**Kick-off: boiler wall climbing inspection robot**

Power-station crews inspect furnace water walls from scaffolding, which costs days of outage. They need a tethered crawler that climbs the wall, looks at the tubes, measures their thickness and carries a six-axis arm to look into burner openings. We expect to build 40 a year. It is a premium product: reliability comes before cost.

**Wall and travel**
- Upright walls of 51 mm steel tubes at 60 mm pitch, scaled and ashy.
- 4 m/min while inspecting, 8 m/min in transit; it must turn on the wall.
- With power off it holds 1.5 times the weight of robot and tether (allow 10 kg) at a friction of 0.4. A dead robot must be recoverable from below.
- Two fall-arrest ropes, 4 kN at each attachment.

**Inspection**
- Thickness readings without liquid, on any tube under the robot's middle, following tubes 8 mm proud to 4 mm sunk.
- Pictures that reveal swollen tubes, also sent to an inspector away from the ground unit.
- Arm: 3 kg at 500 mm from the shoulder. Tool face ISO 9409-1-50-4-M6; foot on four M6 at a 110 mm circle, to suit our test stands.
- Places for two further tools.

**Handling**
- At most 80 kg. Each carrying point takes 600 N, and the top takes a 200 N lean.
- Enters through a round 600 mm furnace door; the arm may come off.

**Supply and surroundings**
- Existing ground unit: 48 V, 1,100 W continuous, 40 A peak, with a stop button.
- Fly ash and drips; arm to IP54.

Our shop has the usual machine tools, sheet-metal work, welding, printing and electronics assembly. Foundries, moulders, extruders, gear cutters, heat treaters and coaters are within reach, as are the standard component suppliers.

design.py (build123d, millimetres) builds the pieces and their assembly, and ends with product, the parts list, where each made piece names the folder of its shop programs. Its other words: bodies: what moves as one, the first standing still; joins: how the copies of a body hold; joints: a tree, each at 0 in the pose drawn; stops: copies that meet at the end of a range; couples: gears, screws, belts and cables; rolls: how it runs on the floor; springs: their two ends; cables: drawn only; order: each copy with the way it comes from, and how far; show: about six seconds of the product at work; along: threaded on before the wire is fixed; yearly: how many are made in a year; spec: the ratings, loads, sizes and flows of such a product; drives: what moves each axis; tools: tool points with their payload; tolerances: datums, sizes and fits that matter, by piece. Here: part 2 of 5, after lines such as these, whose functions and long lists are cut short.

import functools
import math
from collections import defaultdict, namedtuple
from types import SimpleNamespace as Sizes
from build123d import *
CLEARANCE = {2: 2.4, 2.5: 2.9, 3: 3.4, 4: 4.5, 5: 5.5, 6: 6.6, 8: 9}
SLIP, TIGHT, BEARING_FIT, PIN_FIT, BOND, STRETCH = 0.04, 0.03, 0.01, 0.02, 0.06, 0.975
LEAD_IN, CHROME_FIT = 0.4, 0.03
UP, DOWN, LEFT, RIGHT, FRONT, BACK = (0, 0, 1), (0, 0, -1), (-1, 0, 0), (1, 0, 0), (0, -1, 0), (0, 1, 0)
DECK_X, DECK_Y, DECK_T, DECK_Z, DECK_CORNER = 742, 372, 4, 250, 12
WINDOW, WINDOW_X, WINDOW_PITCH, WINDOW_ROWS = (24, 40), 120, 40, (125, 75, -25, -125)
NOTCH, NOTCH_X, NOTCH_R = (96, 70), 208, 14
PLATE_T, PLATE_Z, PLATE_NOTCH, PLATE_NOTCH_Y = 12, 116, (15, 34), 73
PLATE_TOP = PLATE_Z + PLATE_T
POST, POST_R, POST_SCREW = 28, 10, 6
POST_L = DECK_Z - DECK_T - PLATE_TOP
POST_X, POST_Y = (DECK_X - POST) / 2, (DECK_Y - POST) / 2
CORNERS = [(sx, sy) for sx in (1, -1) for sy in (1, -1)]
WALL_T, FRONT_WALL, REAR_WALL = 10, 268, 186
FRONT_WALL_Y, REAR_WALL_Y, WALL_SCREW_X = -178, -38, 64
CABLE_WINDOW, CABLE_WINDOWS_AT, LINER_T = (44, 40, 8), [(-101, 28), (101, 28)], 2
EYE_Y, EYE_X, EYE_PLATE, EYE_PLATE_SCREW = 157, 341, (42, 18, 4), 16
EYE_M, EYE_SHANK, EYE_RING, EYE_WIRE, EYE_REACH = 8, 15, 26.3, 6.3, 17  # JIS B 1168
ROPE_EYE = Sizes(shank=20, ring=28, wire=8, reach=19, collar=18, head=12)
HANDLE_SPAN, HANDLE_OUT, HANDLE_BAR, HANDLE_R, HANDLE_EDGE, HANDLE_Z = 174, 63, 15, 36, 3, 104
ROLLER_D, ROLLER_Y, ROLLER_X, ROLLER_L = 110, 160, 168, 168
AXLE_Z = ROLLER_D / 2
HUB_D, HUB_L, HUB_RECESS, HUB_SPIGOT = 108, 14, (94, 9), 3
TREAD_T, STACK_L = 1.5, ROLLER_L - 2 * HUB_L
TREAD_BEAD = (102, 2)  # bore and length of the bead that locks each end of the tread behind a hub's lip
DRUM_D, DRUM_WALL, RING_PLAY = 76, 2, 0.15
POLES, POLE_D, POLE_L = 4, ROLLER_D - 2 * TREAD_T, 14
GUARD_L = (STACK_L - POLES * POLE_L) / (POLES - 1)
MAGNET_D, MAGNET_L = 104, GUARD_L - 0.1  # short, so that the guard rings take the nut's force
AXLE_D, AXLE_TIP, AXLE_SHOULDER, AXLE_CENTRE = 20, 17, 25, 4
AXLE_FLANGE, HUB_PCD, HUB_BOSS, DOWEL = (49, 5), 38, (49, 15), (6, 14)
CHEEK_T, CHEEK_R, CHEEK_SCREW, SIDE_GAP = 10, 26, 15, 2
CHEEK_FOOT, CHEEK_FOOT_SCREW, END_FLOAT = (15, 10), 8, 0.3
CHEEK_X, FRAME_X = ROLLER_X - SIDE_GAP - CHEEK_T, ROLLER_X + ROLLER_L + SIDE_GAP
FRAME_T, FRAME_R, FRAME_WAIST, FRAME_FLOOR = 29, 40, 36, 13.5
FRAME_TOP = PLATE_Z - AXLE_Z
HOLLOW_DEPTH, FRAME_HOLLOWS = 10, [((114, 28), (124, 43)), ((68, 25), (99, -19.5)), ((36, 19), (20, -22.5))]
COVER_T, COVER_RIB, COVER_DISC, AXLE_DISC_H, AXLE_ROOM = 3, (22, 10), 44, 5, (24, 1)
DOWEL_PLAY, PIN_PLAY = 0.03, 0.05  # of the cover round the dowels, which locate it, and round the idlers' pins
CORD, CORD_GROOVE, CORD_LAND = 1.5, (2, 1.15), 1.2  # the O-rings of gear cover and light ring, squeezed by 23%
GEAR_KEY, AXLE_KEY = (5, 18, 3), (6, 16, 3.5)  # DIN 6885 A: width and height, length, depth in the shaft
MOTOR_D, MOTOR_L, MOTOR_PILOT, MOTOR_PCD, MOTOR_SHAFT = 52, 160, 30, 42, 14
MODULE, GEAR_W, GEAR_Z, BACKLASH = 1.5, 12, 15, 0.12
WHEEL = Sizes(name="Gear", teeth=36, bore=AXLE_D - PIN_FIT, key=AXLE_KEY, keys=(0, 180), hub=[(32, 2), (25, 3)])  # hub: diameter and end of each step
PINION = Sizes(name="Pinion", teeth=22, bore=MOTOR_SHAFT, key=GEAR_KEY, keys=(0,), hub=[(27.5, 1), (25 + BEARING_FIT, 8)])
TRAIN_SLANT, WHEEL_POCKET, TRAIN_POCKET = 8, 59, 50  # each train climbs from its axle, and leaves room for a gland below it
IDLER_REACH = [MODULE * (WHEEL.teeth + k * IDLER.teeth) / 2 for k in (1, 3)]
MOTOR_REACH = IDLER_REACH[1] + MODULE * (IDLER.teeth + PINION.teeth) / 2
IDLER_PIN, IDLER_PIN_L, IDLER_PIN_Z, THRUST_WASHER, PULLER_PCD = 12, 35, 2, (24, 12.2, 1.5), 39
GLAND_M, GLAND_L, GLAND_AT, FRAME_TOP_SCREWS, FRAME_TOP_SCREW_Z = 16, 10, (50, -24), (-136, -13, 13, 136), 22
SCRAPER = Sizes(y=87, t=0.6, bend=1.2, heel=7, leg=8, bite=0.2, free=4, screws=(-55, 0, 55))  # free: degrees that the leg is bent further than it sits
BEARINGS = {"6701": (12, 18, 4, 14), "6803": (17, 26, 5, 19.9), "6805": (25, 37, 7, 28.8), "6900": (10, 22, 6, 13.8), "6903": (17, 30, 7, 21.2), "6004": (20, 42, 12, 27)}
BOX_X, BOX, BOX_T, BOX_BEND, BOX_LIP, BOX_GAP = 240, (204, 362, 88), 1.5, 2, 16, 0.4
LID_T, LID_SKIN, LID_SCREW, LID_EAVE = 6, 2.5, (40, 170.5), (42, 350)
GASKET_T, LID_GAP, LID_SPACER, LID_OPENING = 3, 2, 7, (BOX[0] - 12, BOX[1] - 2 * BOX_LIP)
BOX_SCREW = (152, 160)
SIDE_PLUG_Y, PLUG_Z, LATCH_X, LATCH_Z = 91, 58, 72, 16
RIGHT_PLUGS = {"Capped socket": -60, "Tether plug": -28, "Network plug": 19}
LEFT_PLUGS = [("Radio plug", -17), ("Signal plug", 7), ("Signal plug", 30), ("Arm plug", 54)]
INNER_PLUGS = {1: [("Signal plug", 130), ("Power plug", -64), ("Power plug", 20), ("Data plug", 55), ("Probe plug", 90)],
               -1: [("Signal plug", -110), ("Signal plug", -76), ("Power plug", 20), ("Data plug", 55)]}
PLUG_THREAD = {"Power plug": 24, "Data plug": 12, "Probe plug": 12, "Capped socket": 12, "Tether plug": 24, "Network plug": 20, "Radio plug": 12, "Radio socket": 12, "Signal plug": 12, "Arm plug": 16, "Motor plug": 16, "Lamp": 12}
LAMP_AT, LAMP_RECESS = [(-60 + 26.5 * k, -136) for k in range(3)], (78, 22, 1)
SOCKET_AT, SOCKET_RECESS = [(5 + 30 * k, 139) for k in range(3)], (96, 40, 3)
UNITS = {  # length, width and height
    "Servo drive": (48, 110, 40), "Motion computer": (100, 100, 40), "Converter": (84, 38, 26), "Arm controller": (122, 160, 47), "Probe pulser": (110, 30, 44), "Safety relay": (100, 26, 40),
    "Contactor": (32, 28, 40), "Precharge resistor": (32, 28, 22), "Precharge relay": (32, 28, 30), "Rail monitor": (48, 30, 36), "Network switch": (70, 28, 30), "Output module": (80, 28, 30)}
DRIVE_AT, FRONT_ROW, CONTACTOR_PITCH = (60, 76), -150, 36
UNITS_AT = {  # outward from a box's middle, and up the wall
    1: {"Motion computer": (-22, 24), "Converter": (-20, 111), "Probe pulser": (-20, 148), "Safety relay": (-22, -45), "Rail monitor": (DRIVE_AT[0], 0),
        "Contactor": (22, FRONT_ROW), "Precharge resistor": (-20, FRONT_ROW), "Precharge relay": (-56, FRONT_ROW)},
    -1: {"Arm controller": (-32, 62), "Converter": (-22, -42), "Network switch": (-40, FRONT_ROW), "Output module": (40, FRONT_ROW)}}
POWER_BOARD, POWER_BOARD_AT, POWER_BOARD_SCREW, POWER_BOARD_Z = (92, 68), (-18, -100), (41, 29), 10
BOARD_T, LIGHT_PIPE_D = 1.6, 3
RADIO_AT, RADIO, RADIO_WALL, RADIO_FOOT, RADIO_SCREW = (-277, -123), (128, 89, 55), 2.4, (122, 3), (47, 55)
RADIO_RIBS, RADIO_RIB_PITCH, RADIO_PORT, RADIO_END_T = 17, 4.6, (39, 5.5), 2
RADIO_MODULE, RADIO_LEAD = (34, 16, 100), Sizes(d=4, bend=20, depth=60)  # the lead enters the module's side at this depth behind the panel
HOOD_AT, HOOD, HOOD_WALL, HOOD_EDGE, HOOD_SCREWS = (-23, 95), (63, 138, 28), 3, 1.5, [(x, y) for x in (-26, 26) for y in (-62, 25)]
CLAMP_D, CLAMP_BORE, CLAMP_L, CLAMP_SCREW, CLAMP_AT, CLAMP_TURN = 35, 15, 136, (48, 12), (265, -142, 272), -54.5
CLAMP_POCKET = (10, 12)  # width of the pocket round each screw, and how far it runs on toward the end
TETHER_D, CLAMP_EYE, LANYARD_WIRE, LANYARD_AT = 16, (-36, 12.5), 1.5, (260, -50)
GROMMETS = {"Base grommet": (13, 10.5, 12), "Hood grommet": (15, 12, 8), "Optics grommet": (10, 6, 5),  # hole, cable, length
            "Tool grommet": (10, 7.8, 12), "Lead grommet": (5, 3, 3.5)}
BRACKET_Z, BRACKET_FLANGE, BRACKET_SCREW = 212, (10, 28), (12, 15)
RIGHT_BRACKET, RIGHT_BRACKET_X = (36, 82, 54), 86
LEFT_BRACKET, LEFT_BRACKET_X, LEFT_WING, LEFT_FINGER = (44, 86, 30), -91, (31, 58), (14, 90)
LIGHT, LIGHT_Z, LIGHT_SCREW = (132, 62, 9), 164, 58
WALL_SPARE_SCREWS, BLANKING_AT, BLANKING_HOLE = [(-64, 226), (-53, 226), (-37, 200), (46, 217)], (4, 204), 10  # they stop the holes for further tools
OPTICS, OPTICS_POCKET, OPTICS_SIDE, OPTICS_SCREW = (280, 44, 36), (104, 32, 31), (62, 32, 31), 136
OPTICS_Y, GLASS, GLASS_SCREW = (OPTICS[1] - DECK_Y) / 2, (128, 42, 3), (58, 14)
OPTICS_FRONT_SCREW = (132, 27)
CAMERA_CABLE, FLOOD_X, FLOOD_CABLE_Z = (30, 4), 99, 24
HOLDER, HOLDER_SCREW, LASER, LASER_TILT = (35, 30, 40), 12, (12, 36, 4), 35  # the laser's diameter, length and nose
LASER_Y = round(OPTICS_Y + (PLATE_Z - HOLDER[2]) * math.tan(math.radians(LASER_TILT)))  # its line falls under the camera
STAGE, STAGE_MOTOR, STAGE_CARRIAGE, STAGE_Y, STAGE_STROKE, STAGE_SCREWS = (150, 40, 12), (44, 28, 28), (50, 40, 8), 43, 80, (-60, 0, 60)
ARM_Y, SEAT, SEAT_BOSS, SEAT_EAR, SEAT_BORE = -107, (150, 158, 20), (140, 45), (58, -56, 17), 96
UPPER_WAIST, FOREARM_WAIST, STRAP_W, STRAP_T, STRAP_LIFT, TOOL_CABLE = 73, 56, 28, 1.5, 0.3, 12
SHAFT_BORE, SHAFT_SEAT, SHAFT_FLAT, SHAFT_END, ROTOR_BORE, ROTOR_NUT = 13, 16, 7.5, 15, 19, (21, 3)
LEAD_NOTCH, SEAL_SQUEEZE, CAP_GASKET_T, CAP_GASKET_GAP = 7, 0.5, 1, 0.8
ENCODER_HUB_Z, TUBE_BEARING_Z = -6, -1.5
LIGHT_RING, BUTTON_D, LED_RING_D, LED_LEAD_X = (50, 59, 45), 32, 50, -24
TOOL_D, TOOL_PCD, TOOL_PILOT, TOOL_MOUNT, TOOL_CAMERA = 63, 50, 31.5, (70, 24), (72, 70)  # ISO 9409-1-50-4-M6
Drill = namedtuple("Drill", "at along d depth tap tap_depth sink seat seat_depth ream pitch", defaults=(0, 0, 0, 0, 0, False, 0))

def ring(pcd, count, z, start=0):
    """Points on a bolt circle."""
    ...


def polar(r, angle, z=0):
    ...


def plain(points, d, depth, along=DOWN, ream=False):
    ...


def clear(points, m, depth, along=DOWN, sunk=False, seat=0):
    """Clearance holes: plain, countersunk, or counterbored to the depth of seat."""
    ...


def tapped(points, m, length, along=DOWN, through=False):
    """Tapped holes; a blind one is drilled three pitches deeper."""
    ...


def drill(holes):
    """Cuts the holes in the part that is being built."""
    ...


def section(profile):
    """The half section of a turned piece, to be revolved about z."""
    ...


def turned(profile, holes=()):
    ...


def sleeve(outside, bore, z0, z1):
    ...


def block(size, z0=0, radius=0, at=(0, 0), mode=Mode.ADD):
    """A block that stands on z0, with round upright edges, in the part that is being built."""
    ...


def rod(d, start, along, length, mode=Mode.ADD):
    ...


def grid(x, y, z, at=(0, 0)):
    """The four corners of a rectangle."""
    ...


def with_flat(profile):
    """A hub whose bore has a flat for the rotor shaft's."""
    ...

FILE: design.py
def make_brake_disc(d):
    end = d.brake_l + ENCODER_HUB_Z - 0.2
    return with_flat([(SHAFT_SEAT, 1), (21, 1), (21, 2), (d.body - 14, 2), (d.body - 14, 4), (21, 4), (21, end), (SHAFT_SEAT, end)])


def make_v_ring(d):
    """Its lip is drawn laid back as fitted, and a little into the reducer's face, on which it presses."""
    v, bore = d.v_ring, d.output * STRETCH
    outside, lip = d.output + 2 * v.section, v.fitted + SEAL_SQUEEZE
    return turned([(bore, 0), (outside - 3, 0), (outside, 0.6 * v.body), (bore + 3, 0.8 * v.body), (outside, lip - 0.8), (outside - 1, lip), (bore, v.body)])


def make_led_ring():
    return turned(sleeve(LED_RING_D, LIGHT_RING[2] + 0.2, 0, 2))


def make_button():
    return turned([(0, 0), (BUTTON_D, 0), (BUTTON_D, 8, -0.5), (22, 8), (21, 7.5), (20, 8), (0, 8)])


def make_status_lamp():
    """A wired LED lamp with a domed head, bonded into the last cap."""
    return turned([(0, -8), (LIGHT_PIPE_D - BOND, -8, -0.3), (LIGHT_PIPE_D - BOND, 0), (4.5, 0), (4.5, 1.5, 1.2), (0, 1.5)])


TOOL_CAMERA_HOLES = [h for p in ring(TOOL_MOUNT[0] - 8, 3, 4.5) for h in tapped([p], 3, 7, (-2 * p[0] / (TOOL_MOUNT[0] - 8), -2 * p[1] / (TOOL_MOUNT[0] - 8), 0))]


def make_tool_camera():
    d, length = TOOL_CAMERA
    return turned([(0, 9), (TOOL_MOUNT[0] - 8.1, 9, -0.5), (TOOL_MOUNT[0] - 8.1, 0), (d, 0), (d, -22), (d - 2, -23), (d, -24), (d, -length, 14), (34, -length), (30, 4 - length),
                   (0, 4 - length)], TOOL_CAMERA_HOLES)


def make_strap(d, lead=TOOL_CABLE, size=(STRAP_W, STRAP_T)):
    """A band round a link or a brake and the cable that lies on it at +x."""
    with BuildPart() as part:
        for grow, mode in ((size[1], Mode.ADD), (0, Mode.SUBTRACT)):
            big, small, apart = d / 2 + grow, lead / 2 + grow, (d + lead) / 2
            c = (big - small) / apart
            s = math.sqrt(1 - c * c)
            with BuildSketch():
                with BuildLine():
                    ThreePointArc((big * c, big * s), (-big, 0), (big * c, -big * s))
                    Line((big * c, -big * s), (apart + small * c, -small * s))
                    ThreePointArc((apart + small * c, -small * s), (apart + small, 0), (apart + small * c, small * s))
                    Line((apart + small * c, small * s), (big * c, big * s))
                make_face()
            extrude(amount=size[0] / 2, both=True, mode=mode)
    return part.part


# ---------------------------------------------------------------- frame
def post_screws(z):
    return [(sx * (POST_X + k * POST_SCREW), sy * (POST_Y - k * POST_SCREW), z) for sx, sy in CORNERS for k in (1, -1)]


def wall_screws(z):
    return [(x, y, z) for x in (-WALL_SCREW_X, WALL_SCREW_X) for y in (FRONT_WALL_Y, REAR_WALL_Y)]


TILT_SENSOR_AT = (HOOD_AT[0], HOOD_AT[1] - 15)
DECK_SPARE = [(s * x, y, DECK_T) for s, rows in ((1, (159, 100, 50, 0, -50)), (-1, (100, 50, 0, -50, -100))) for x in (180, 260) for y in rows] + [(-80, 159, DECK_T), (80, 159, DECK_T), (80, -159, DECK_T), (17, 59, DECK_T)]
DECK_SPARE_SCREWS = [p for p in DECK_SPARE if p[0] > 200 and p[1] > 50]
DECK_HOLES = (clear(post_screws(DECK_T), 4, DECK_T, sunk=True)
              + tapped(DECK_SPARE + grid(*RADIO_SCREW, DECK_T, RADIO_AT), 4, DECK_T, through=True)
              + tapped([(HOOD_AT[0] + x, HOOD_AT[1] + y, DECK_T) for x, y in HOOD_SCREWS]
                       + [(TILT_SENSOR_AT[0], TILT_SENSOR_AT[1] + y, DECK_T) for y in (-22, 22)], 3, DECK_T, through=True))


def make_deck():
    """A guard on four posts. It is notched round the arm's seat, so that it slides off and leaves the arm standing."""
    with BuildPart() as part:
        with BuildSketch() as outline:
            RectangleRounded(DECK_X, DECK_Y, DECK_CORNER)
            with Locations((-NOTCH_X, DECK_Y / 2), (NOTCH_X, -DECK_Y / 2)):
                RectangleRounded(NOTCH[0], 2 * NOTCH[1], NOTCH_R, mode=Mode.SUBTRACT)
            fillet([v for v in outline.vertices() if abs(abs(v.Y) - DECK_Y / 2) < 1e-6 and abs(v.X) < NOTCH_X + NOTCH[0]], 10)
            spots = [(s * (WINDOW_X + k * WINDOW_PITCH), y) for s in (1, -1) for k in range(6) for y in WINDOW_ROWS if k in (0, 5) or s * y != WINDOW_ROWS[-1]]
            with Locations(spots):
                RectangleRounded(*WINDOW, 2, mode=Mode.SUBTRACT)
            with Locations((0, ARM_Y - 10)):
                RectangleRounded(SEAT[0] + 2, SEAT[1] + 22, 4, mode=Mode.SUBTRACT)
        extrude(amount=DECK_T)
        drill(DECK_HOLES)
    return part.part


FRAME_SCREW_AT = [(s * (FRAME_X + FRAME_TOP_SCREW_Z), y, PLATE_T) for s in (1, -1) for y in FRAME_TOP_SCREWS]
CHEEK_SCREW_AT = [(sx * (CHEEK_X - CHEEK_FOOT_SCREW), sy * ROLLER_Y + y, PLATE_T) for sx, sy in CORNERS for y in (-CHEEK_SCREW, CHEEK_SCREW)]
OPTICS_SCREW_AT = [(x, OPTICS_Y + 10, PLATE_T) for x in (-OPTICS_SCREW, -62, 62, OPTICS_SCREW)]
HOLDER_SCREW_AT = [(x, LASER_Y, PLATE_T) for x in (-HOLDER_SCREW, HOLDER_SCREW)]
STAGE_SCREW_AT = [(x, STAGE_Y, PLATE_T) for x in STAGE_SCREWS]
SCRAPER_AT = [(sx * (ROLLER_X + ROLLER_L / 2), sy * SCRAPER.y) for sx, sy in CORNERS]
BOX_SCREW_AT = grid(*BOX_SCREW, PLATE_T)
CHASSIS_WINDOWS = [((280, 110), (0, 111)), ((280, 56), (0, 2)), ((280, 90), (0, -96)), ((20, 14), (CAMERA_CABLE[0], OPTICS_Y + CAMERA_CABLE[1])),  # size and place
                   *(((172, 156), (s * 252, 0)) for s in (1, -1)), *(((164, 66), (sx * 248, sy * 129)) for sx, sy in CORNERS)]
CHASSIS_HOLES = (
    clear(FRAME_SCREW_AT + OPTICS_SCREW_AT + HOLDER_SCREW_AT + STAGE_SCREW_AT, 5, PLATE_T, sunk=True)
    + clear(post_screws(0), 4, PLATE_T, UP, True) + clear(wall_screws(0), 6, PLATE_T, UP, True) + tapped(CHEEK_SCREW_AT, 5, PLATE_T, through=True)
    + tapped([(x + dx, y, PLATE_T) for x, y in SCRAPER_AT for dx in SCRAPER.screws] + BOX_SCREW_AT, 4, PLATE_T, through=True)
    + [h for sx, sy in CORNERS for h in tapped([(sx * DECK_X / 2, sy * EYE_Y, PLATE_T / 2)], EYE_M, ROPE_EYE.shank - EYE_PLATE[2] + 2.5, (-sx, 0, 0))]
    + [h for sx, sy in CORNERS for h in tapped([(sx * DECK_X / 2, sy * EYE_Y + y, PLATE_T / 2) for y in (-EYE_PLATE_SCREW, EYE_PLATE_SCREW)], 4, 7.5, (-sx, 0, 0))]
    + [h for sx, sy in CORNERS for h in tapped([(sx * EYE_X, sy * DECK_Y / 2, PLATE_T / 2)], EYE_M, EYE_SHANK + 2.5, (0, -sy, 0))]
    + [h for sx, sy in CORNERS for h in tapped([(sx * (BOX_X + LATCH_X), sy * DECK_Y / 2, PLATE_T / 2)], 3, 7, (0, -sy, 0))])


def make_chassis_plate():
    with BuildPart() as part:
        with BuildSketch():
            RectangleRounded(DECK_X, DECK_Y, POST_R)
            for size, at in CHASSIS_WINDOWS:
                with Locations(at):
                    RectangleRounded(*size, 6, mode=Mode.SUBTRACT)
            with Locations((-DECK_X / 2, PLATE_NOTCH_Y), (DECK_X / 2, PLATE_NOTCH_Y)):
                RectangleRounded(2 * PLATE_NOTCH[0], PLATE_NOTCH[1], 6, mode=Mode.SUBTRACT)
            with Locations((0, LASER_Y - 11)):  # tongue for the laser's holder
                RectangleRounded(HOLDER[0] + 9, HOLDER[1] + 26, 6)
        extrude(amount=PLATE_T)
        drill(CHASSIS_HOLES)
    return part.part


POST_HOLES = [h for z, way in ((0, UP), (POST_L, DOWN)) for h in tapped([(k * POST_SCREW, -k * POST_SCREW, z) for k in (1, -1)], 4, 10, way)]


def make_post():
    with BuildPart() as part:
        block((POST, POST, POST_L), radius=POST_R)
        drill(POST_HOLES)
    return part.part


def bracket_screws(x):
    """In the front wall's coordinates: x across, y up from the chassis plate."""
    return [(x + dx, BRACKET_Z + BRACKET_SCREW[1] - PLATE_TOP) for dx in (-BRACKET_SCREW[0], BRACKET_SCREW[0])]


WALL_EDGE_HOLES = [h for y, way in ((0, BACK), (POST_L, FRONT)) for h in tapped([(x, y, WALL_T / 2) for x in (-WALL_SCREW_X, WALL_SCREW_X)], 6, 13, way)]
BRACKET_BACK_SCREWS = [(x, BRACKET_Z - 16 - PLATE_TOP) for x in (LEFT_BRACKET_X, RIGHT_BRACKET_X)]
WALL_SPARE_HOLES = tapped([(x, z - PLATE_TOP, WALL_T) for x, z in WALL_SPARE_SCREWS], 4, WALL_T, through=True) + plain([(BLANKING_AT[0], BLANKING_AT[1] - PLATE_TOP, WALL_T)], BLANKING_HOLE, WALL_T)
FRONT_WALL_HOLES = (WALL_EDGE_HOLES + WALL_SPARE_HOLES
                    + tapped([(*p, WALL_T) for x in (LEFT_BRACKET_X, RIGHT_BRACKET_X) for p in bracket_screws(x)]
                             + [(x, LIGHT_Z - PLATE_TOP, WALL_T) for x in (-LIGHT_SCREW, LIGHT_SCREW)], 4, WALL_T, through=True)
                    + clear([(*p, 0) for p in BRACKET_BACK_SCREWS], 5, WALL_T, UP))


def make_wall(front):
    """The two walls under the deck carry the arm; the front one carries the inspection module too."""
    with BuildPart() as part:
        with BuildSketch():
            Rectangle(FRONT_WALL if front else REAR_WALL, POST_L, align=(Align.CENTER, Align.MIN))
            with Locations((0, LIGHT_Z - PLATE_TOP if front else POST_L / 2)):
                RectangleRounded(100 if front else 104, 50 if front else 92, 8, mode=Mode.SUBTRACT)
            if front:
                with Locations(CABLE_WINDOWS_AT):
                    RectangleRounded(*CABLE_WINDOW, mode=Mode.SUBTRACT)
        extrude(amount=WALL_T)
        drill(FRONT_WALL_HOLES if front else WALL_EDGE_HOLES)
    return part.part


def make_window_liner():
    """Rubber strip that keeps the cables off a window's edge"""
    w, h, r = CABLE_WINDOW
    with BuildPart() as part:
        block((w, h, WALL_T), radius=r)
        block((w - 2 * LINER_T, h - 2 * LINER_T, WALL_T), radius=r - LINER_T, mode=Mode.SUBTRACT)
    return part.part


EYE_PLATE_HOLES = clear([(0, 0, EYE_PLATE[2])], EYE_M, EYE_PLATE[2]) + clear([(x, 0, EYE_PLATE[2]) for x in (-EYE_PLATE_SCREW, EYE_PLATE_SCREW)], 4, EYE_PLATE[2])


def make_eye_plate():
    with BuildPart() as part:
        block(EYE_PLATE, radius=3)
        drill(EYE_PLATE_HOLES)
    return part.part


HANDLE_HOLES = tapped([(x, 0, 0) for x in (-HANDLE_SPAN / 2, HANDLE_SPAN / 2)], 6, 14.5, BACK)


def make_handle():
    with BuildPart() as part:
        with BuildSketch():
            RectangleRounded(HANDLE_SPAN + HANDLE_BAR, 2 * HANDLE_OUT, HANDLE_R)
            RectangleRounded(HANDLE_SPAN - HANDLE_BAR, 2 * (HANDLE_OUT - HANDLE_BAR), HANDLE_R - HANDLE_BAR, mode=Mode.SUBTRACT)
        extrude(amount=HANDLE_BAR / 2, both=True)
        fillet(part.edges().filter_by(Axis.Z, reverse=True), HANDLE_EDGE)
        split(bisect_by=Plane.XZ, keep=Keep.BOTTOM)
        drill(HANDLE_HOLES)
    return part.part


# ---------------------------------------------------------------- running gear; in the side frame x runs up the wall and y = 0 lies on the axles
def on_train(s, reach):
    """A place on a line of gears, so far from its axle; s is 1 or -1 for the frame's two ends."""
    x, y, _ = polar(reach, 180 - TRAIN_SLANT)
    return s * (ROLLER_Y + x), y


def both_ends(*points):
    return [(s * x, y) for s in (1, -1) for x, y in points]


AXLES_AT, MOTORS_AT, IDLERS_AT = (both_ends(*(on_train(1, reach) for reach in reaches)) for reaches in ([0], [MOTOR_REACH], IDLER_REACH))
COVER_SCREWS = [(0, 50), (0, -14)] + both_ends((58, 52), (118, 42), (180, 36), (185.5, -25.5), (126, -29), (76, -22))
COVER_DOWELS, HANDLE_AT, GLANDS_AT = both_ends((152, 48)), both_ends((HANDLE_SPAN / 2, HANDLE_Z - AXLE_Z)), both_ends(GLAND_AT)
MOTOR_SCREWS = clear(ring(MOTOR_PCD, 4, FRAME_FLOOR, 45), 4, FRAME_FLOOR, seat=FRAME_FLOOR - 5)
FRAME_HOLES = {
    "glands": [Drill((*p, FRAME_T), DOWN, GLAND_M - 1.5, FRAME_T, GLAND_M, 10, pitch=1.5) for p in GLANDS_AT],
    "motors": [h._replace(at=tuple(Vector(p) + h.at)) for p in MOTORS_AT for h in MOTOR_SCREWS],
    "dowels": plain([(*p, FRAME_T) for p in COVER_DOWELS], DOWEL[0] - PIN_FIT, DOWEL[1] - COVER_T, ream=True),
    "fixings": (tapped([(*p, FRAME_T) for p in COVER_SCREWS], 4, 10) + clear([(*p, FRAME_T) for p in HANDLE_AT], 6, FRAME_T - HOLLOW_DEPTH)
                + tapped([(x, FRAME_TOP, FRAME_TOP_SCREW_Z) for x in FRAME_TOP_SCREWS], 5, 12, FRONT))}


def frame_outline():
    with BuildSketch() as outline:
        with Locations((-ROLLER_Y, 0), (ROLLER_Y, 0)):
            Circle(FRAME_R)
        Rectangle(2 * ROLLER_Y, 2 * FRAME_WAIST)
        Polygon((-ROLLER_Y - FRAME_R, 0), (ROLLER_Y + FRAME_R, 0), (DECK_Y / 2 - 2, FRAME_TOP), (2 - DECK_Y / 2, FRAME_TOP), align=None)
        fillet([v for v in outline.vertices() if abs(v.Y + FRAME_WAIST) < 1e-6 or 1 < v.Y < FRAME_R], 20)
    return outline.sketch


def gear_room(s, grow=0):
    """The outline of a gear pocket, or a line that runs round it"""
    axle, motor = Vector(on_train(s, 0)), Vector(on_train(s, MOTOR_REACH))
    with BuildSketch() as room:
        SlotCenterPoint((axle + motor) / 2, motor, TRAIN_POCKET + 2 * grow)
        with Locations(axle):
            Circle(WHEEL_POCKET / 2 + grow)
        fillet([v for v in room.vertices() if (Vector(v) - axle).length < WHEEL_POCKET and (Vector(v) - motor).length < MOTOR_REACH], 15 - grow)
    return room.sketch


CORD_LINE = CORD_LAND + CORD_GROOVE[0] / 2


def make_cover_seal():
    """An O-ring as it lies in its groove, drawn free"""
    line = gear_room(1, CORD_LINE).wire()
    with BuildPart() as part:
        sweep(Face(Wire.make_circle(CORD / 2, Plane(line @ 0, z_dir=line % 0))), line)
    return part.part


def bearing_seat(name):
    """Diameter and depth of the bore that an outer ring is pressed into."""
    return BEARINGS[name][1] - BEARING_FIT, BEARINGS[name][2]


def make_side_frame():
    """Outer cheek of two rollers, and the case of their gears."""
    outside, width = bearing_seat("6004")
    with BuildPart() as part:
        extrude(frame_outline(), FRAME_T)
        for s in (1, -1):
            extrude(Pos(0, 0, FRAME_FLOOR) * gear_room(s), FRAME_T, mode=Mode.SUBTRACT)
            extrude(Pos(0, 0, FRAME_T) * (gear_room(s, CORD_LAND + CORD_GROOVE[0]) - gear_room(s, CORD_LAND)), -CORD_GROOVE[1], mode=Mode.SUBTRACT)
            for size, (x, y) in FRAME_HOLLOWS:
                block((*size, HOLLOW_DEPTH), 0, 8, (s * x, y), Mode.SUBTRACT)
            revolve(Pos(s * ROLLER_Y, 0, 0) * section([(0, 0), (outside + 2 * LEAD_IN, 0), (outside, LEAD_IN), (outside, width), (outside - 6, width), (outside - 6, FRAME_T), (0, FRAME_T)]),
                    Axis((s * ROLLER_Y, 0, 0), UP), mode=Mode.SUBTRACT)
        drill(plain([(*p, FRAME_FLOOR) for p in MOTORS_AT], MOTOR_PILOT, FRAME_FLOOR) + plain([(*p, FRAME_FLOOR) for p in IDLERS_AT], IDLER_PIN - PIN_FIT, FRAME_FLOOR - IDLER_PIN_Z))
        drill([h for group in FRAME_HOLES.values() for h in group])
    return part.part


# On the gear cover z = 0 is the face on the frame; the diameter and depth of its seats
PINION_BEARING_Z = GEAR_Z + GEAR_W + PINION.hub[0][1]

PINION_SEAT = (BEARINGS["6805"][1] + BEARING_FIT, PINION_BEARING_Z + BEARINGS["6805"][2] + END_FLOAT - FRAME_T)
PINION_ROOM, PIN_SEAT = (32, PINION_SEAT[1] + 0.5), (IDLER_PIN + BEARING_FIT + PIN_PLAY, IDLER_PIN_Z + IDLER_PIN_L + END_FLOAT - FRAME_T)
COVER_HOLES = {
    "dowels": plain([(*p, 0) for p in COVER_DOWELS], DOWEL[0] + DOWEL_PLAY, COVER_T + 1, UP, True),
    "fixings": clear([(*p, COVER_T) for p in COVER_SCREWS], 4, COVER_T) + clear([(*p, COVER_T) for p in HANDLE_AT], 6, COVER_T),
    "grease": (tapped([(*p, AXLE_DISC_H) for p in AXLES_AT], 4, AXLE_DISC_H - AXLE_ROOM[1], through=True)
               + tapped([(*p, COVER_RIB[1]) for p in MOTORS_AT], 4, COVER_RIB[1] - PINION_ROOM[1], through=True))}


def cover_rib(s):
    """A disc over the pinion's bearing, and a rib from it over both idlers' pins."""
    motor, idler = Vector(on_train(s, MOTOR_REACH)), Vector(on_train(s, IDLER_REACH[0]))
    with BuildSketch() as rib:
        SlotCenterPoint((motor + idler) / 2, idler, COVER_RIB[0])
        with Locations(motor):
            Circle(COVER_DISC / 2)
        fillet([v for v in rib.vertices() if (Vector(v) - motor).length < COVER_DISC and abs(v.Y - motor.Y) > 1], 8)
    return rib.sketch


def make_gear_cover():
    """It is dowelled to the frame, metal on metal, and carries the far ends of the idlers' pins and the pinions' own bearings.
    The screw in the middle of each of its four discs stops a grease hole."""
    with BuildPart() as part:
        extrude(frame_outline(), COVER_T)
        for s in (1, -1):
            extrude(cover_rib(s), COVER_RIB[1])
            rod(COVER_DISC, (s * ROLLER_Y, 0, 0), UP, AXLE_DISC_H)
        drill([Drill((*p, 0), UP, d, depth, sink=d + 2 * LEAD_IN) for points, (d, depth) in ((MOTORS_AT, PINION_SEAT), (IDLERS_AT, PIN_SEAT)) for p in points])
        drill(plain([(*p, 0) for p in MOTORS_AT], *PINION_ROOM, UP) + plain([(*p, 0) for p in AXLES_AT], *AXLE_ROOM, UP))
        drill([h for group in COVER_HOLES.values() for h in group] + plain([(*p, 0) for p in GLANDS_AT], GLAND_M + 0.5, COVER_T, UP))
    return part.part


CHEEK_SEAT = (BEARINGS["6903"][1] + BEARING_FIT, BEARINGS["6903"][2] + END_FLOAT, 26)
CHEEK_HOLES = clear([(x, FRAME_TOP - CHEEK_FOOT[1], -CHEEK_FOOT_SCREW) for x in (-CHEEK_SCREW, CHEEK_SCREW)], 5, CHEEK_FOOT[1], BACK)


def make_cheek():
    """Its foot is screwed from the wall side and its bearing slides in it, so that it comes off with deck and boxes in place"""
    outside, width, room = CHEEK_SEAT
    with BuildPart() as part:
        with BuildSketch():
            Circle(CHEEK_R)
            Rectangle(2 * CHEEK_R, FRAME_TOP, align=(Align.CENTER, Align.MIN))
        extrude(amount=CHEEK_T)
        block((2 * CHEEK_R, CHEEK_FOOT[1], CHEEK_FOOT[0]), -CHEEK_FOOT[0], at=(0, FRAME_TOP - CHEEK_FOOT[1] / 2))
        revolve(section([(0, CHEEK_T), (outside + 2 * LEAD_IN, CHEEK_T), (outside, CHEEK_T - LEAD_IN), (outside, CHEEK_T - width), (room, CHEEK_T - width), (room, 0), (0, 0)]),
                Axis.Z, mode=Mode.SUBTRACT)
        drill(CHEEK_HOLES)
    return part.part


# Along the axle z = 0 is the roller's inner end. The gear's hub stops on the bearing's inner ring, and that on the shoulder.
AXLE_END, COLLAR_Z = ROLLER_L + SIDE_GAP + FRAME_T + 0.5, ROLLER_L - HUB_RECESS[1]
AXLE_THREAD = (-SIDE_GAP, HUB_RECESS[1] + 2)  # M20 x 1 for a KM4 nut
AXLE_PROFILE = [(0, -SIDE_GAP - 7), (AXLE_TIP + BEARING_FIT, -SIDE_GAP - 7, -0.5), (AXLE_TIP + BEARING_FIT, -SIDE_GAP), (AXLE_D - SLIP, -SIDE_GAP, -0.7), (AXLE_D - SLIP, COLLAR_Z),
                (AXLE_FLANGE[0], COLLAR_Z), (AXLE_FLANGE[0], COLLAR_Z + AXLE_FLANGE[1], -0.3), (AXLE_SHOULDER, COLLAR_Z + AXLE_FLANGE[1], 1), (AXLE_SHOULDER, ROLLER_L + SIDE_GAP),
                (AXLE_D + BEARING_FIT, ROLLER_L + SIDE_GAP), (AXLE_D + BEARING_FIT, AXLE_END, -0.5), (0, AXLE_END)]
AXLE_HOLES = (clear(ring(HUB_PCD, 4, COLLAR_Z + AXLE_FLANGE[1]), 4, AXLE_FLANGE[1])
              + plain(ring(HUB_PCD, 4, COLLAR_Z + AXLE_FLANGE[1], 45), DOWEL[0] - PIN_FIT, AXLE_FLANGE[1], ream=True))
WHEEL_KEY = (AXLE_KEY, AXLE_D, AXLE_END - 1.2 - AXLE_KEY[1] / 2)
PINION_KEY = (GEAR_KEY, MOTOR_SHAFT, GEAR_Z + 0.5 + GEAR_KEY[1] / 2)


def key_plane(key, d, z, angle=0):
    """The floor of a keyway, with the key's length along its x."""
    return Plane(polar(d / 2 - key[2], angle, z), UP, polar(1, angle))


def make_key(key):
    with BuildPart() as part:
        with BuildSketch():
            SlotOverall(key[1], key[0])
        extrude(amount=key[0])
    return part.part


def cut_keyway(key, d, z, angle=0):
    with BuildSketch(key_plane(key, d, z, angle)) as slot:
        SlotOverall(key[1], key[0] - PIN_FIT)
    extrude(slot.sketch, key[0], mode=Mode.SUBTRACT)


def keyway_top(key, d):
    return d / 2 - key[2] + key[0] + 0.3


def make_axle():
    with BuildPart() as part:
        revolve(section(AXLE_PROFILE), Axis.Z)
        revolve(section([(0, AXLE_PROFILE[0][1]), (AXLE_CENTRE, AXLE_PROFILE[0][1]), (0, AXLE_PROFILE[0][1] + 0.866 * AXLE_CENTRE)]), Axis.Z, mode=Mode.SUBTRACT)
        for angle in WHEEL.keys:
            cut_keyway(*WHEEL_KEY, angle)
        drill(AXLE_HOLES)
    return part.part


def hub_profile(driven):
    """z = 0 is the roller's end. The lip guards the tread's edge, and the step behind it takes the tread's bead."""
    spigot, lip, face = DRUM_D - 2 * DRUM_WALL - 0.3, HUB_L - TREAD_BEAD[1], HUB_L + HUB_SPIGOT
    boss = [(HUB_BOSS[0], face, 1), (HUB_BOSS[0], HUB_RECESS[1] + HUB_BOSS[1], -0.5), (AXLE_D, HUB_RECESS[1] + HUB_BOSS[1], -LEAD_IN)] if driven else [(AXLE_D, face, -LEAD_IN)]
    return [(HUB_RECESS[0], 0, -0.5), (HUB_D, 0, 4), (HUB_D, lip), (TREAD_BEAD[0], lip), (TREAD_BEAD[0], HUB_L), (spigot, HUB_L), (spigot, face, -0.8), *boss,
            (AXLE_D, HUB_RECESS[1], -LEAD_IN), (HUB_RECESS[0] - 14, HUB_RECESS[1])]


DRIVE_HUB_HOLES = tapped(ring(HUB_PCD, 4, HUB_RECESS[1]), 4, 10.5, UP) + plain(ring(HUB_PCD, 4, HUB_RECESS[1], 45), DOWEL[0] - PIN_FIT, DOWEL[1] - AXLE_FLANGE[1] + 1, UP, True)


def make_hub(driven):
    return turned(hub_profile(driven), DRIVE_HUB_HOLES if driven else ())


DRUM_PROFILE = [(DRUM_D - 2 * DRUM_WALL, 0), (DRUM_D, 0, -LEAD_IN), (DRUM_D, STACK_L - 0.6, -LEAD_IN), (DRUM_D - 2 * DRUM_WALL, STACK_L - 0.6)]


def make_drum():
    """It centres the rings of the stack."""
    return turned(DRUM_PROFILE)


POLE_PROFILE = [(DRUM_D + RING_PLAY, 0, -0.3), (POLE_D, 0), (POLE_D, POLE_L), (DRUM_D + RING_PLAY, POLE_L, -0.3)]
GUARD_PROFILE = [(MAGNET_D + RING_PLAY, 0, -0.3), (POLE_D, 0), (POLE_D, GUARD_L), (MAGNET_D + RING_PLAY, GUARD_L, -0.3)]


def make_pole_ring():
    return turned(POLE_PROFILE)


def make_guard_ring():
    """It covers a brittle magnet flush with the poles, so that the tread is bonded to metal over its whole width"""
    return turned(GUARD_PROFILE)


def make_magnet_ring():
    return turned(sleeve(MAGNET_D, DRUM_D + RING_PLAY, 0, MAGNET_L))


TREAD_ENDS, TREAD_EDGE = (HUB_L - TREAD_BEAD[1], ROLLER_L - HUB_L + TREAD_BEAD[1]), (ROLLER_D - HUB_D) / 2
TREAD_BORE = [(TREAD_BEAD[0], TREAD_ENDS[0]), (TREAD_BEAD[0], HUB_L), (POLE_D, HUB_L), (POLE_D, HUB_L + STACK_L), (TREAD_BEAD[0], HUB_L + STACK_L), (TREAD_BEAD[0], TREAD_ENDS[1])]


def make_tread():
    """Two-part urethane of 95 Shore A, cast in place on the finished stack, which is grit-blasted to bare metal and primed. The bond is as strong as the urethane.
    It fills without pressure, which spares the stack's glue, and cures under 90 C, which the magnets bear."""
    return turned([*TREAD_BORE, (ROLLER_D, TREAD_ENDS[1], -TREAD_EDGE), (ROLLER_D, TREAD_ENDS[0], -TREAD_EDGE)])


def gear_blank(g):
    tip = MODULE * (g.teeth + 2)
    rows, z = [(g.bore, 0, -0.4), (tip, 0, -0.5), (tip, GEAR_W, -0.5)], GEAR_W
    for d, end in g.hub:
        rows, z = rows + [(d, z), (d, GEAR_W + end, -0.3)], GEAR_W + end
    return rows + [(g.bore, z, -0.4)]


PULLER_HOLES = tapped(ring(PULLER_PCD, 2, 0, 90), 5, GEAR_W, UP, True)


def make_gear(g):
    pitch_r, length = MODULE * g.teeth / 2, gear_blank(g)[-1][1]
    base_r = pitch_r * math.cos(math.radians(20))
    involute = lambda r: math.sqrt(max(r * r / base_r ** 2 - 1, 0)) - math.acos(min(base_r / r, 1))
    half = lambda r: (math.pi * MODULE / 2 - BACKLASH) / (2 * pitch_r) + involute(pitch_r) - involute(r)
    flank = lambda r, a: polar(r, math.degrees(a))
    radii, step = (pitch_r - 1.25 * MODULE, pitch_r, pitch_r + MODULE + 0.05), 2 * math.pi / g.teeth
    with BuildPart() as part:
        with BuildSketch():
            with BuildLine():
                for a in (k * step for k in range(g.teeth)):
                    rising, falling = [flank(r, a - half(r)) for r in radii], [flank(r, a + half(r)) for r in radii[::-1]]
                    ThreePointArc(*rising)
                    Line(rising[2], falling[0])
                    ThreePointArc(*falling)
                    Line(falling[2], flank(radii[0], a + step - half(radii[0])))
            make_face()
        extrude(amount=length)
        revolve(section(gear_blank(g)), Axis.Z, mode=Mode.INTERSECT)
        for angle in g.keys:
            block((keyway_top(g.key, g.bore), g.key[0], length), at=polar(keyway_top(g.key, g.bore) / 2, angle)[:2], mode=Mode.SUBTRACT)
        if g is WHEEL:
            drill(PULLER_HOLES)
    return part.part


GEARMOTOR_HOLES = tapped(ring(MOTOR_PCD, 4, 0, 45), 4, 9)


def make_gearmotor():
    """Planetary stage, motor, brake and encoder in one line; z = 0 is the flange."""
    with BuildPart() as part:
        revolve(section([(MOTOR_SHAFT + 0.1, 3), (MOTOR_PILOT - SLIP, 3, -0.3), (MOTOR_PILOT - SLIP, 0), (MOTOR_D, 0), (MOTOR_D, -62), (MOTOR_D - 7, -63), (MOTOR_D - 7, -128), (MOTOR_D - 4, -129),
                         (MOTOR_D - 4, -MOTOR_L, 2), (0, -MOTOR_L), (0, -20.1), (20.1, -20.1), (20.1, -9.9), (MOTOR_SHAFT + 0.1, -9.9)]), Axis.Z)
        drill(GEARMOTOR_HOLES)
    return part.part


def make_gearmotor_shaft():
    """The pinion slides on by hand, up to the shoulder."""
    end = GEAR_Z + GEAR_KEY[1] + 1.5
    with BuildPart() as part:
        revolve(section([(0, -20), (20, -20), (20, -10), (MOTOR_SHAFT, -10), (MOTOR_SHAFT, 4), (MOTOR_SHAFT + 3, 4), (MOTOR_SHAFT + 3, GEAR_Z), (MOTOR_SHAFT - PIN_FIT, GEAR_Z),
                         (MOTOR_SHAFT - PIN_FIT, end, -0.5), (0, end)]), Axis.Z)
        cut_keyway(*PINION_KEY)
    return part.part


SCRAPER_HOLES = clear([(x, 0, -SCRAPER.t) for x in SCRAPER.screws], 4, SCRAPER.t, UP)
SCRAPER_DROP, SCRAPER_EDGE = FRAME_TOP + SCRAPER.t / 2, ROLLER_Y - ROLLER_D / 2 + SCRAPER.bite - SCRAPER.y


def make_scraper():
    """A non-magnetic leaf that hangs from the chassis plate, between roller and gearmotor. It presses its edge square on the tread
    with 16 N, and so lifts scale off in both directions of travel"""
    s = SCRAPER
    outer, inner = [(s.leg, 0), (s.leg - s.t, -SCRAPER_DROP)], [(s.leg - s.t, -s.t), (s.leg, s.t - SCRAPER_DROP)]
    with BuildPart() as part:
        with BuildSketch(Plane.YZ) as leaf:
            Polygon((-s.heel, 0), (-s.heel, -s.t), inner[0], outer[1], (SCRAPER_EDGE, -SCRAPER_DROP), (SCRAPER_EDGE, s.t - SCRAPER_DROP), inner[1], outer[0], align=None)
            for corners, radius in ((inner, s.bend), (outer, s.bend + s.t)):
                fillet([v for v in leaf.vertices() if any(math.dist((v.X, v.Y), corner) < 1e-6 for corner in corners)], radius)
        extrude(amount=STACK_L / 2, both=True)
        drill(SCRAPER_HOLES)
    return part.part


# ---------------------------------------------------------------- electronics boxes; side is 1 on the right, -1 on the left
def box_plugs(side):
    """Name, place on the wall and outward direction of each connector."""
    front = [(name, (x, -BOX[1] / 2, PLUG_Z), FRONT) for name, x in (RIGHT_PLUGS.items() if side > 0 else LEFT_PLUGS)]
    return front + [("Motor plug", (side * BOX[0] / 2, y, PLUG_Z), (side, 0, 0)) for y in (-SIDE_PLUG_Y, SIDE_PLUG_Y)] + [
        (name, (-side * BOX[0] / 2, y, PLUG_Z), (-side, 0, 0)) for name, y in INNER_PLUGS[side]]


def box_units(side):
    """Name and place of each bought unit."""
    units = [("Servo drive", (DRIVE_AT[0], s * DRIVE_AT[1])) for s in (1, -1)] + list(UNITS_AT[side].items())
    units += [(name, (x + CONTACTOR_PITCH, y)) for name, (x, y) in units if name == "Contactor"]
    return [(name, (side * x, y)) for name, (x, y) in units]


def unit_screws(name, at=(0, 0)):
    x, y = min(UNITS[name][0] / 2 - 8, 28), min(UNITS[name][1] / 2 - 8, 46)
    return [(at[0] - x, at[1] - y, 0), (at[0] + x, at[1] + y, 0)]


def lid_screws(z):
    return grid(*LID_SCREW, z)


def box_holes(side):
    holes = [h for name, at, out in box_plugs(side) for h in plain([at], PLUG_THREAD[name] + 0.4, BOX_T, tuple(-v for v in out))]
    holes += [h for s in (1, -1) for h in plain([(side * LATCH_X, s * BOX[1] / 2, LATCH_Z)], 4.2, BOX_T, (0, -s, 0))]
    holes += plain(lid_screws(BOX[2]), 4.2, BOX_T) + clear([(s_x - side * BOX_X, y, 0) for s_x, y, _ in BOX_SCREW_AT if s_x * side > 0], 4, BOX_T, UP)
    return holes + clear([p for name, at in box_units(side) for p in unit_screws(name, at)] + grid(*POWER_BOARD_SCREW, 0, (side * POWER_BOARD_AT[0], POWER_BOARD_AT[1])), 3, BOX_T, UP)


def make_box(side):
    """A tray bent from one sheet; the end walls turn in to carry the lid."""
    x, y, h, r = BOX[0] / 2, BOX[1] / 2, BOX[2], BOX_BEND + BOX_T
    with BuildPart() as part:
        with BuildSketch(Plane.XZ) as across:
            with Locations((0, h)):
                RectangleRounded(2 * x, 2 * h, r)
                RectangleRounded(2 * (x - BOX_T), 2 * (h - BOX_T), BOX_BEND, mode=Mode.SUBTRACT)
            Rectangle(2 * x, h, align=(Align.CENTER, Align.MIN), mode=Mode.INTERSECT)
        extrude(amount=y - r, both=True)
        with BuildSketch(Plane.YZ) as along:
            with Locations((0, h / 2)):
                RectangleRounded(2 * y, h, r)
                RectangleRounded(2 * (y - BOX_T), h - 2 * BOX_T, BOX_BEND, mode=Mode.SUBTRACT)
            with Locations((0, h)):
                Rectangle(2 * (y - BOX_LIP), h, mode=Mode.SUBTRACT)
        extrude(amount=x - r - BOX_GAP, both=True)
        drill(box_holes(side))
    return part.part


def make_corner_seal():
    """The bead of sealant that closes a corner of the tray"""
    r = BOX_BEND + BOX_T
    with BuildPart() as part:
        block((r + BOX_GAP, r, BOX[2]), at=(BOX[0] / 2 - (r + BOX_GAP) / 2, (BOX[1] - r) / 2))
        fillet(part.edges().filter_by(Axis.Z).sort_by(Axis((0, 0, 0), (1, 1, 0)))[-1], 1.5)
    return part.part


def make_lid_gasket():
    """Closed-cell foam, drawn free; four spacers in it let the lid squeeze it by a third"""
    with BuildPart() as part:
        block((BOX[0], BOX[1], GASKET_T), radius=1.5)
        block((*LID_OPENING, GASKET_T), radius=10, mode=Mode.SUBTRACT)
        drill(plain(lid_screws(GASKET_T), LID_SPACER - 0.2, GASKET_T))
    return part.part


def lid_holes(side):
    fittings = plain([(*p, LID_T - LAMP_RECESS[2]) for p in LAMP_AT], 12.4, LID_SKIN) if side > 0 else plain([(*p, LID_T - SOCKET_RECESS[2]) for p in SOCKET_AT], 12.4, LID_T - SOCKET_RECESS[2])
    return clear(lid_screws(LID_T), 3, LID_T, sunk=True) + fittings


def make_lid(side):
    """Its eave keeps ash off the plugs on the box's inner wall."""
    eave_x, eave_y = -side * (BOX[0] + LID_EAVE[0]) / 2, (BOX[1] - LID_EAVE[1]) / 2
    with BuildPart() as part:
        block((BOX[0], BOX[1], LID_T), radius=2)
        block((LID_EAVE[0] + 14, LID_EAVE[1], LID_T), 0, 5, (eave_x + 7 * side, eave_y))
        block((LID_EAVE[0] - 6, LID_EAVE[1] - 8, LID_T - LID_SKIN), 0, 10, (eave_x + side, eave_y), Mode.SUBTRACT)
        if side > 0:
            block((*LID_OPENING, LID_T - LID_SKIN), 0, 10, mode=Mode.SUBTRACT)
            block(LAMP_RECESS, LID_T - LAMP_RECESS[2], 10, LAMP_AT[1], Mode.SUBTRACT)
        else:
            block((LID_OPENING[0], LID_OPENING[1] - 52, LID_T - LID_SKIN), 0, 10, (0, -26), Mode.SUBTRACT)
            block(SOCKET_RECESS, LID_T - SOCKET_RECESS[2], 14, SOCKET_AT[1], Mode.SUBTRACT)
        drill(lid_holes(side))
    return part.part


def make_power_board():
    with BuildPart() as part:
        block((*POWER_BOARD, BOARD_T), radius=2)
        drill(plain(grid(*POWER_BOARD_SCREW, BOARD_T), 3.2, BOARD_T))
    return part.part


def make_unit(name):
    """A cased unit, with a strip of terminals on top."""
    size = UNITS[name]
    with BuildPart() as part:
        block((size[0], size[1], size[2] - 8), radius=3)
        block((12, size[1] - 16, 8), size[2] - 8)
        drill(tapped(unit_screws(name), 3, 7, UP))
    return part.part


PLUG_SHAPES = {  # diameter and end of each step, outward from the panel
    "Power plug": [(32, 3), (28, 22), (30, 34), (20, 46)], "Data plug": [(16, 2), (15, 14), (14, 34), (9, 44)], "Probe plug": [(16, 2), (11, 12), (15, 30), (8, 42)],
    "Capped socket": [(16, 2), (13, 5), (15, 11), (6, 14)], "Tether plug": [(36, 8), (32, 40), (27, 46), (24, 50), (31, 68), (20, 74)],
    "Network plug": [(27, 3), (22, 14), (18, 36), (10, 46)], "Radio plug": [(16, 2), (11, 18), (14, 30), (13, 42)],
    "Signal plug": [(16, 2), (13, 10), (14, 24), (11, 29), (8.5, 31), (10.5, 33), (8, 35), (10, 37), (7.5, 39), (9, 42)],
    "Arm plug": [(22, 2), (21, 10), (16, 30), (23, 38), (19, 46)], "Radio socket": [(17, 4), (12, 9), (17, 20), (13, 25)],
    "Motor plug": [(22, 2), (19, 22), (17, 46)], "Lamp": [(14, 1.5), (10, 2.5)]}
PLUG_LEG = Sizes(d=14, z=38, length=34)  # the motor plug is angled, and its cable leaves by this leg
PLUG_SHANK, PLUG_NUTS = 12, {"Tether plug": [4], "Arm plug": [3, 4], "Radio socket": [0, 2]}  # which steps are hexagon nuts


def make_plug(name):
    """A panel socket with its plug or cap in it; z = 0 is the panel's face."""
    rows, z = [(0, -PLUG_SHANK), (PLUG_THREAD[name], -PLUG_SHANK), (PLUG_THREAD[name], 0)], 0
    for d, end in PLUG_SHAPES[name]:
        rows, z = rows + [(d, z), (d, end)], end
    with BuildPart() as part:
        revolve(section(rows + [(0, z)]), Axis.Z)
        if name == "Motor plug":
            rod(PLUG_LEG.d, (0, 0, PLUG_LEG.z), RIGHT, PLUG_LEG.length)
        for k in PLUG_NUTS.get(name, ()):
            (d, start), (_, end) = rows[3 + 2 * k:5 + 2 * k]
            with BuildSketch(Plane.XY.offset(start)):
                Circle(d)
                RegularPolygon(d / 2 + 0.5, 6, mode=Mode.SUBTRACT)
            extrude(amount=end - start, mode=Mode.SUBTRACT)
    return part.part


def make_ring_nut(d, outside=None, height=3):
    with BuildPart() as part:
        revolve(section(sleeve(outside or d + 5, d, 0, height)), Axis.Z)
        with PolarLocations((outside or d + 5) / 2, 4):
            Box(2, 3, 4 * height, mode=Mode.SUBTRACT)
    return part.part


def make_dust_cap():
    """Two yellow caps that hang from the network socket's collar."""
    with BuildPart() as part:
        revolve(section(sleeve(26, 22 * STRETCH, 0, 2)), Axis.Z)
        for s in (1, -1):
            block((8, 5, 2), at=(s * 15.5, 0))
            block((2, 5, 14), at=(s * 18.5, 0))
            rod(30, (s * 14, 0, 27), (s, 0, 0), 9)
    return part.part


LATCH_STEP = (DECK_Y - BOX[1]) / 2


def make_latch():
    """z = 0 is the edge of the chassis plate, y points up the box."""
    rise = LATCH_Z + PLATE_T / 2
    with BuildPart() as part:
        block((22, 12, 2), radius=2, at=(0, 1))
        block((22, 15, 2), -LATCH_STEP, 2, (0, rise))
        block((22, rise - 11, LATCH_STEP + 2), -LATCH_STEP, at=(0, rise / 2 + 0.5))
        for s in (1, -1):
            block((4, rise + 10, 7), 1, 1, (s * 9, rise / 2))
        drill(clear([(0, 0, 2)], 3, 2) + clear([(0, rise, 2 - LATCH_STEP)], 3, 2))
    return part.part


# ---------------------------------------------------------------- fittings on the deck
def radio_section():
    """The finned box's extrusion: x across it, y up from the deck."""
    w, h = RADIO[1] / 2, RADIO[2]
    with BuildSketch() as profile:
        Rectangle(2 * w, h, align=(Align.CENTER, Align.MIN))
        chamfer(profile.vertices().group_by(Axis.Y)[-1], 3)
        Rectangle(*RADIO_FOOT, align=(Align.CENTER, Align.MIN))
        with Locations((0, h)):
            with GridLocations(RADIO_RIB_PITCH, 0, RADIO_RIBS, 1):
                Rectangle(1.8, 2.4, mode=Mode.SUBTRACT)
        with Locations([(s * w, y) for s in (1, -1) for y in (18, 24, 30, 36)]):
            Rectangle(1.6, 2, mode=Mode.SUBTRACT)
        with Locations((0, h / 2 - 0.3)):
            Rectangle(2 * (w - RADIO_WALL - 0.4), h - 2 * RADIO_WALL - 1.2, mode=Mode.SUBTRACT)
        with Locations([(x, y) for x, y, _ in radio_ports(0)]):
            Rectangle(7, 7)
    return profile.sketch


def radio_ports(z):
    return grid(RADIO_PORT[0], RADIO[2] / 2 - RADIO_PORT[1], z, (0, RADIO[2] / 2))


RADIO_HOLES = (tapped(radio_ports(RADIO[0] / 2), 3, 8) + tapped(radio_ports(-RADIO[0] / 2), 3, 8, UP)
               + clear([(x, RADIO_FOOT[1], z) for z, x, _ in grid(*RADIO_SCREW, 0)], 4, RADIO_FOOT[1], FRONT))
RADIO_PLUG_AT, ANTENNA_AT, RADIO_LAMP_AT = (-18, 22), (12, 30), [(25, 26), (25, 34)]
RADIO_LAMP_HOLES = plain([(*p, RADIO_END_T) for p in RADIO_LAMP_AT], LIGHT_PIPE_D, RADIO_END_T, ream=True)


def make_radio_case():
    with BuildPart() as part:
        extrude(radio_section(), RADIO[0] / 2, both=True)
        drill(RADIO_HOLES)
    return part.part


def make_radio_end(sockets):
    with BuildPart() as part:
        block((RADIO[1], RADIO[2], RADIO_END_T), radius=3, at=(0, RADIO[2] / 2))
        drill(clear(radio_ports(RADIO_END_T), 3, RADIO_END_T))
        if sockets:
            drill(plain([(*RADIO_PLUG_AT, RADIO_END_T)], PLUG_THREAD["Radio socket"] + 0.4, RADIO_END_T) + plain([(*ANTENNA_AT, RADIO_END_T)], 6.5, RADIO_END_T) + RADIO_LAMP_HOLES)
    return part.part


def make_radio_module():
    """It hangs from the end plate by its antenna socket; z = 0 is the plate's inner face."""
    with BuildPart() as part:
        block(RADIO_MODULE, -RADIO_MODULE[2], 2)
        rod(6, (0, 0, 0), UP, 8)
    return part.part


def make_push_in(hole, head, length):
    """A lens or blanking plug with a domed head, over size for its hole."""
    return turned([(0, -length), (hole / STRETCH, -length, -0.3), (hole / STRETCH, 0), (head, 0), (head, 1.5, 1.2), (0, 1.5)])


def make_antenna():
    return turned([(6, 0), (10, 0), (10, 8), (8, 8), (8, 50, 3), (0, 50), (0, 7), (6, 7)])


HOOD_CABLE = (-HOOD[0] / 2, -46, 11)
HOOD_HOLES = clear([(*p, HOOD[2]) for p in HOOD_SCREWS], 3, HOOD[2], seat=3) + plain([HOOD_CABLE], GROMMETS["Hood grommet"][0], 11, RIGHT)


def make_sensor_hood():
    with BuildPart() as part:
        block(HOOD, radius=6)
        chamfer(part.faces().sort_by(Axis.Z)[-1].edges(), HOOD_EDGE)
        block((HOOD[0] - 21, HOOD[1] - 2 * HOOD_WALL - 6, HOOD[2] - HOOD_WALL), 0, 8, mode=Mode.SUBTRACT)
        drill(HOOD_HOLES)
    return part.part


def make_tilt_sensor():
    with BuildPart() as part:
        block((36, 54, 3), radius=3)
        block((36, 34, 20), radius=3)
        drill(clear([(0, y, 3) for y in (-22, 22)], 3, 3))
    return part.part


def clamp_holes(top):
    spots = grid(*CLAMP_SCREW, CLAMP_D / 2)
    screws = [Drill(p, DOWN, CLEARANCE[4], CLAMP_D / 2, seat=CLAMP_POCKET[0], seat_depth=CLAMP_D / 2 - 6) for p in spots] if top else tapped(grid(*CLAMP_SCREW, 0), 4, CLAMP_D / 2, UP, True)
    return screws + plain(grid(*CLAMP_EYE, 0), 4, CLAMP_D / 2, UP)


CLAMP = Pos(CLAMP_AT) * Rot(0, 0, CLAMP_TURN)


def make_clamp_half(top):
    """Half of the tether's strain relief, whose bore is 1 under the tether's size; z = 0 is the parting face."""
    with BuildPart() as part:
        rod(CLAMP_D, (-CLAMP_L / 2, 0, 0), RIGHT, CLAMP_L)
        rod(CLAMP_BORE, (-CLAMP_L / 2, 0, 0), RIGHT, CLAMP_L, Mode.SUBTRACT)
        split(bisect_by=Plane.XY, keep=Keep.TOP)
        drill(clamp_holes(top))
        if top:
            with BuildSketch(Plane.XY.offset(CLAMP_D / 2)):
                with GridLocations(2 * CLAMP_SCREW[0] + CLAMP_POCKET[1], 2 * CLAMP_SCREW[1], 2, 2):
                    SlotCenterToCenter(CLAMP_POCKET[1], CLAMP_POCKET[0])
            extrude(amount=-clamp_holes(top)[0].seat_depth, mode=Mode.SUBTRACT)
    return part.part


def make_socket_cap(d, length):
    """A socket's screw cap, which hangs on its chain while the plug is in."""
    return turned([(0, 0), (d, 0, -1), (d, length), (d - 3, length), (d - 3, 3), (0, 3)])


def make_tether_coupling():
    return turned([(0, -62), (20, -62), (24, -50), (32, -44), (32, -20), (40, -20), (40, -2), (34, -2), (34, 4), (40, 4), (40, 20), (32, 20), (32, 44), (24, 50), (20, 62), (0, 62)])


# ---------------------------------------------------------------- inspection module; on a bracket y = 0 is the wall's face and z = 0 the top of its arm
BRACKET_HOLES = (clear([(x, -BRACKET_FLANGE[0], BRACKET_SCREW[1]) for x in (-BRACKET_SCREW[0], BRACKET_SCREW[0])], 4, BRACKET_FLANGE[0], BACK) + tapped([(0, 0, -16)], 5, 12, FRONT))
BRACKET_END_HOLE = tapped([(-8, -LEFT_BRACKET[1], -LEFT_BRACKET[2] / 2)], 6, 8, BACK, True)


def make_right_bracket():
    """The two brackets are mounts for further tools, and stand empty."""
    w, length, h = RIGHT_BRACKET
    with BuildPart() as part:
        block((w, length, h), -h, at=(0, -length / 2))
        block((w, *BRACKET_FLANGE), at=(0, -BRACKET_FLANGE[0] / 2))
        fillet([e for e in part.edges().filter_by(Axis.X) if (e.center() - Vector(0, -BRACKET_FLANGE[0], 0)).length < 1e-6], 6.5)
        with BuildSketch(Plane.YZ.offset(w / 2)):
            with Locations((-length / 2 - 7, -h / 2)):
                RectangleRounded(length - 28, h - 14, 8)
        extrude(amount=6 - w, mode=Mode.SUBTRACT)
        drill(BRACKET_HOLES)
    return part.part


def make_left_bracket():
    w, length, h = LEFT_BRACKET
    outer = -w / 2 - LEFT_WING[0]
    with BuildPart() as part:
        with BuildSketch(Plane.XY.offset(-h)) as outline:
            Polygon((w / 2, 0), (-w / 2 - 14, 0), (-w / 2 - 14, -30), (outer, -34), (outer, -LEFT_FINGER[1]), (outer + LEFT_FINGER[0], -LEFT_FINGER[1]),
                    (outer + LEFT_FINGER[0], -LEFT_WING[1]), (-w / 2, -LEFT_WING[1]), (-w / 2, -length), (w / 2, -length), align=None)
            fillet([v for v in outline.vertices() if -LEFT_WING[1] - 1 < v.Y < -1], 5.5)
            fillet([v for v in outline.vertices() if v.Y < 1 - length], 2)
        extrude(amount=h)
        block((w + 14, *BRACKET_FLANGE), at=(-7, -BRACKET_FLANGE[0] / 2))
        block((w - 12, length - 30, h - 5), -h, 8, (0, -length / 2 - 8), Mode.SUBTRACT)
        drill(BRACKET_HOLES + BRACKET_END_HOLE)
    return part.part


def make_work_light():
    with BuildPart() as part:
        block(LIGHT, radius=5)
        chamfer(part.faces().sort_by(Axis.Z)[-1].edges(), 2)
        drill(clear([(x, 0, LIGHT[2]) for x in (-LIGHT_SCREW, LIGHT_SCREW)], 4, LIGHT[2], seat=4))
    return part.part


OPTICS_UNIT_SCREWS = [(x + dx, 0) for x in (-FLOOD_X, 0, FLOOD_X) for dx in (-10, 10)]
OPTICS_FRONT_HOLES = tapped([(x, -OPTICS[1] / 2, OPTICS_FRONT_SCREW[1]) for x in (-OPTICS_FRONT_SCREW[0], OPTICS_FRONT_SCREW[0])], 3, 7.5, BACK)  # their screws stop them for further tools
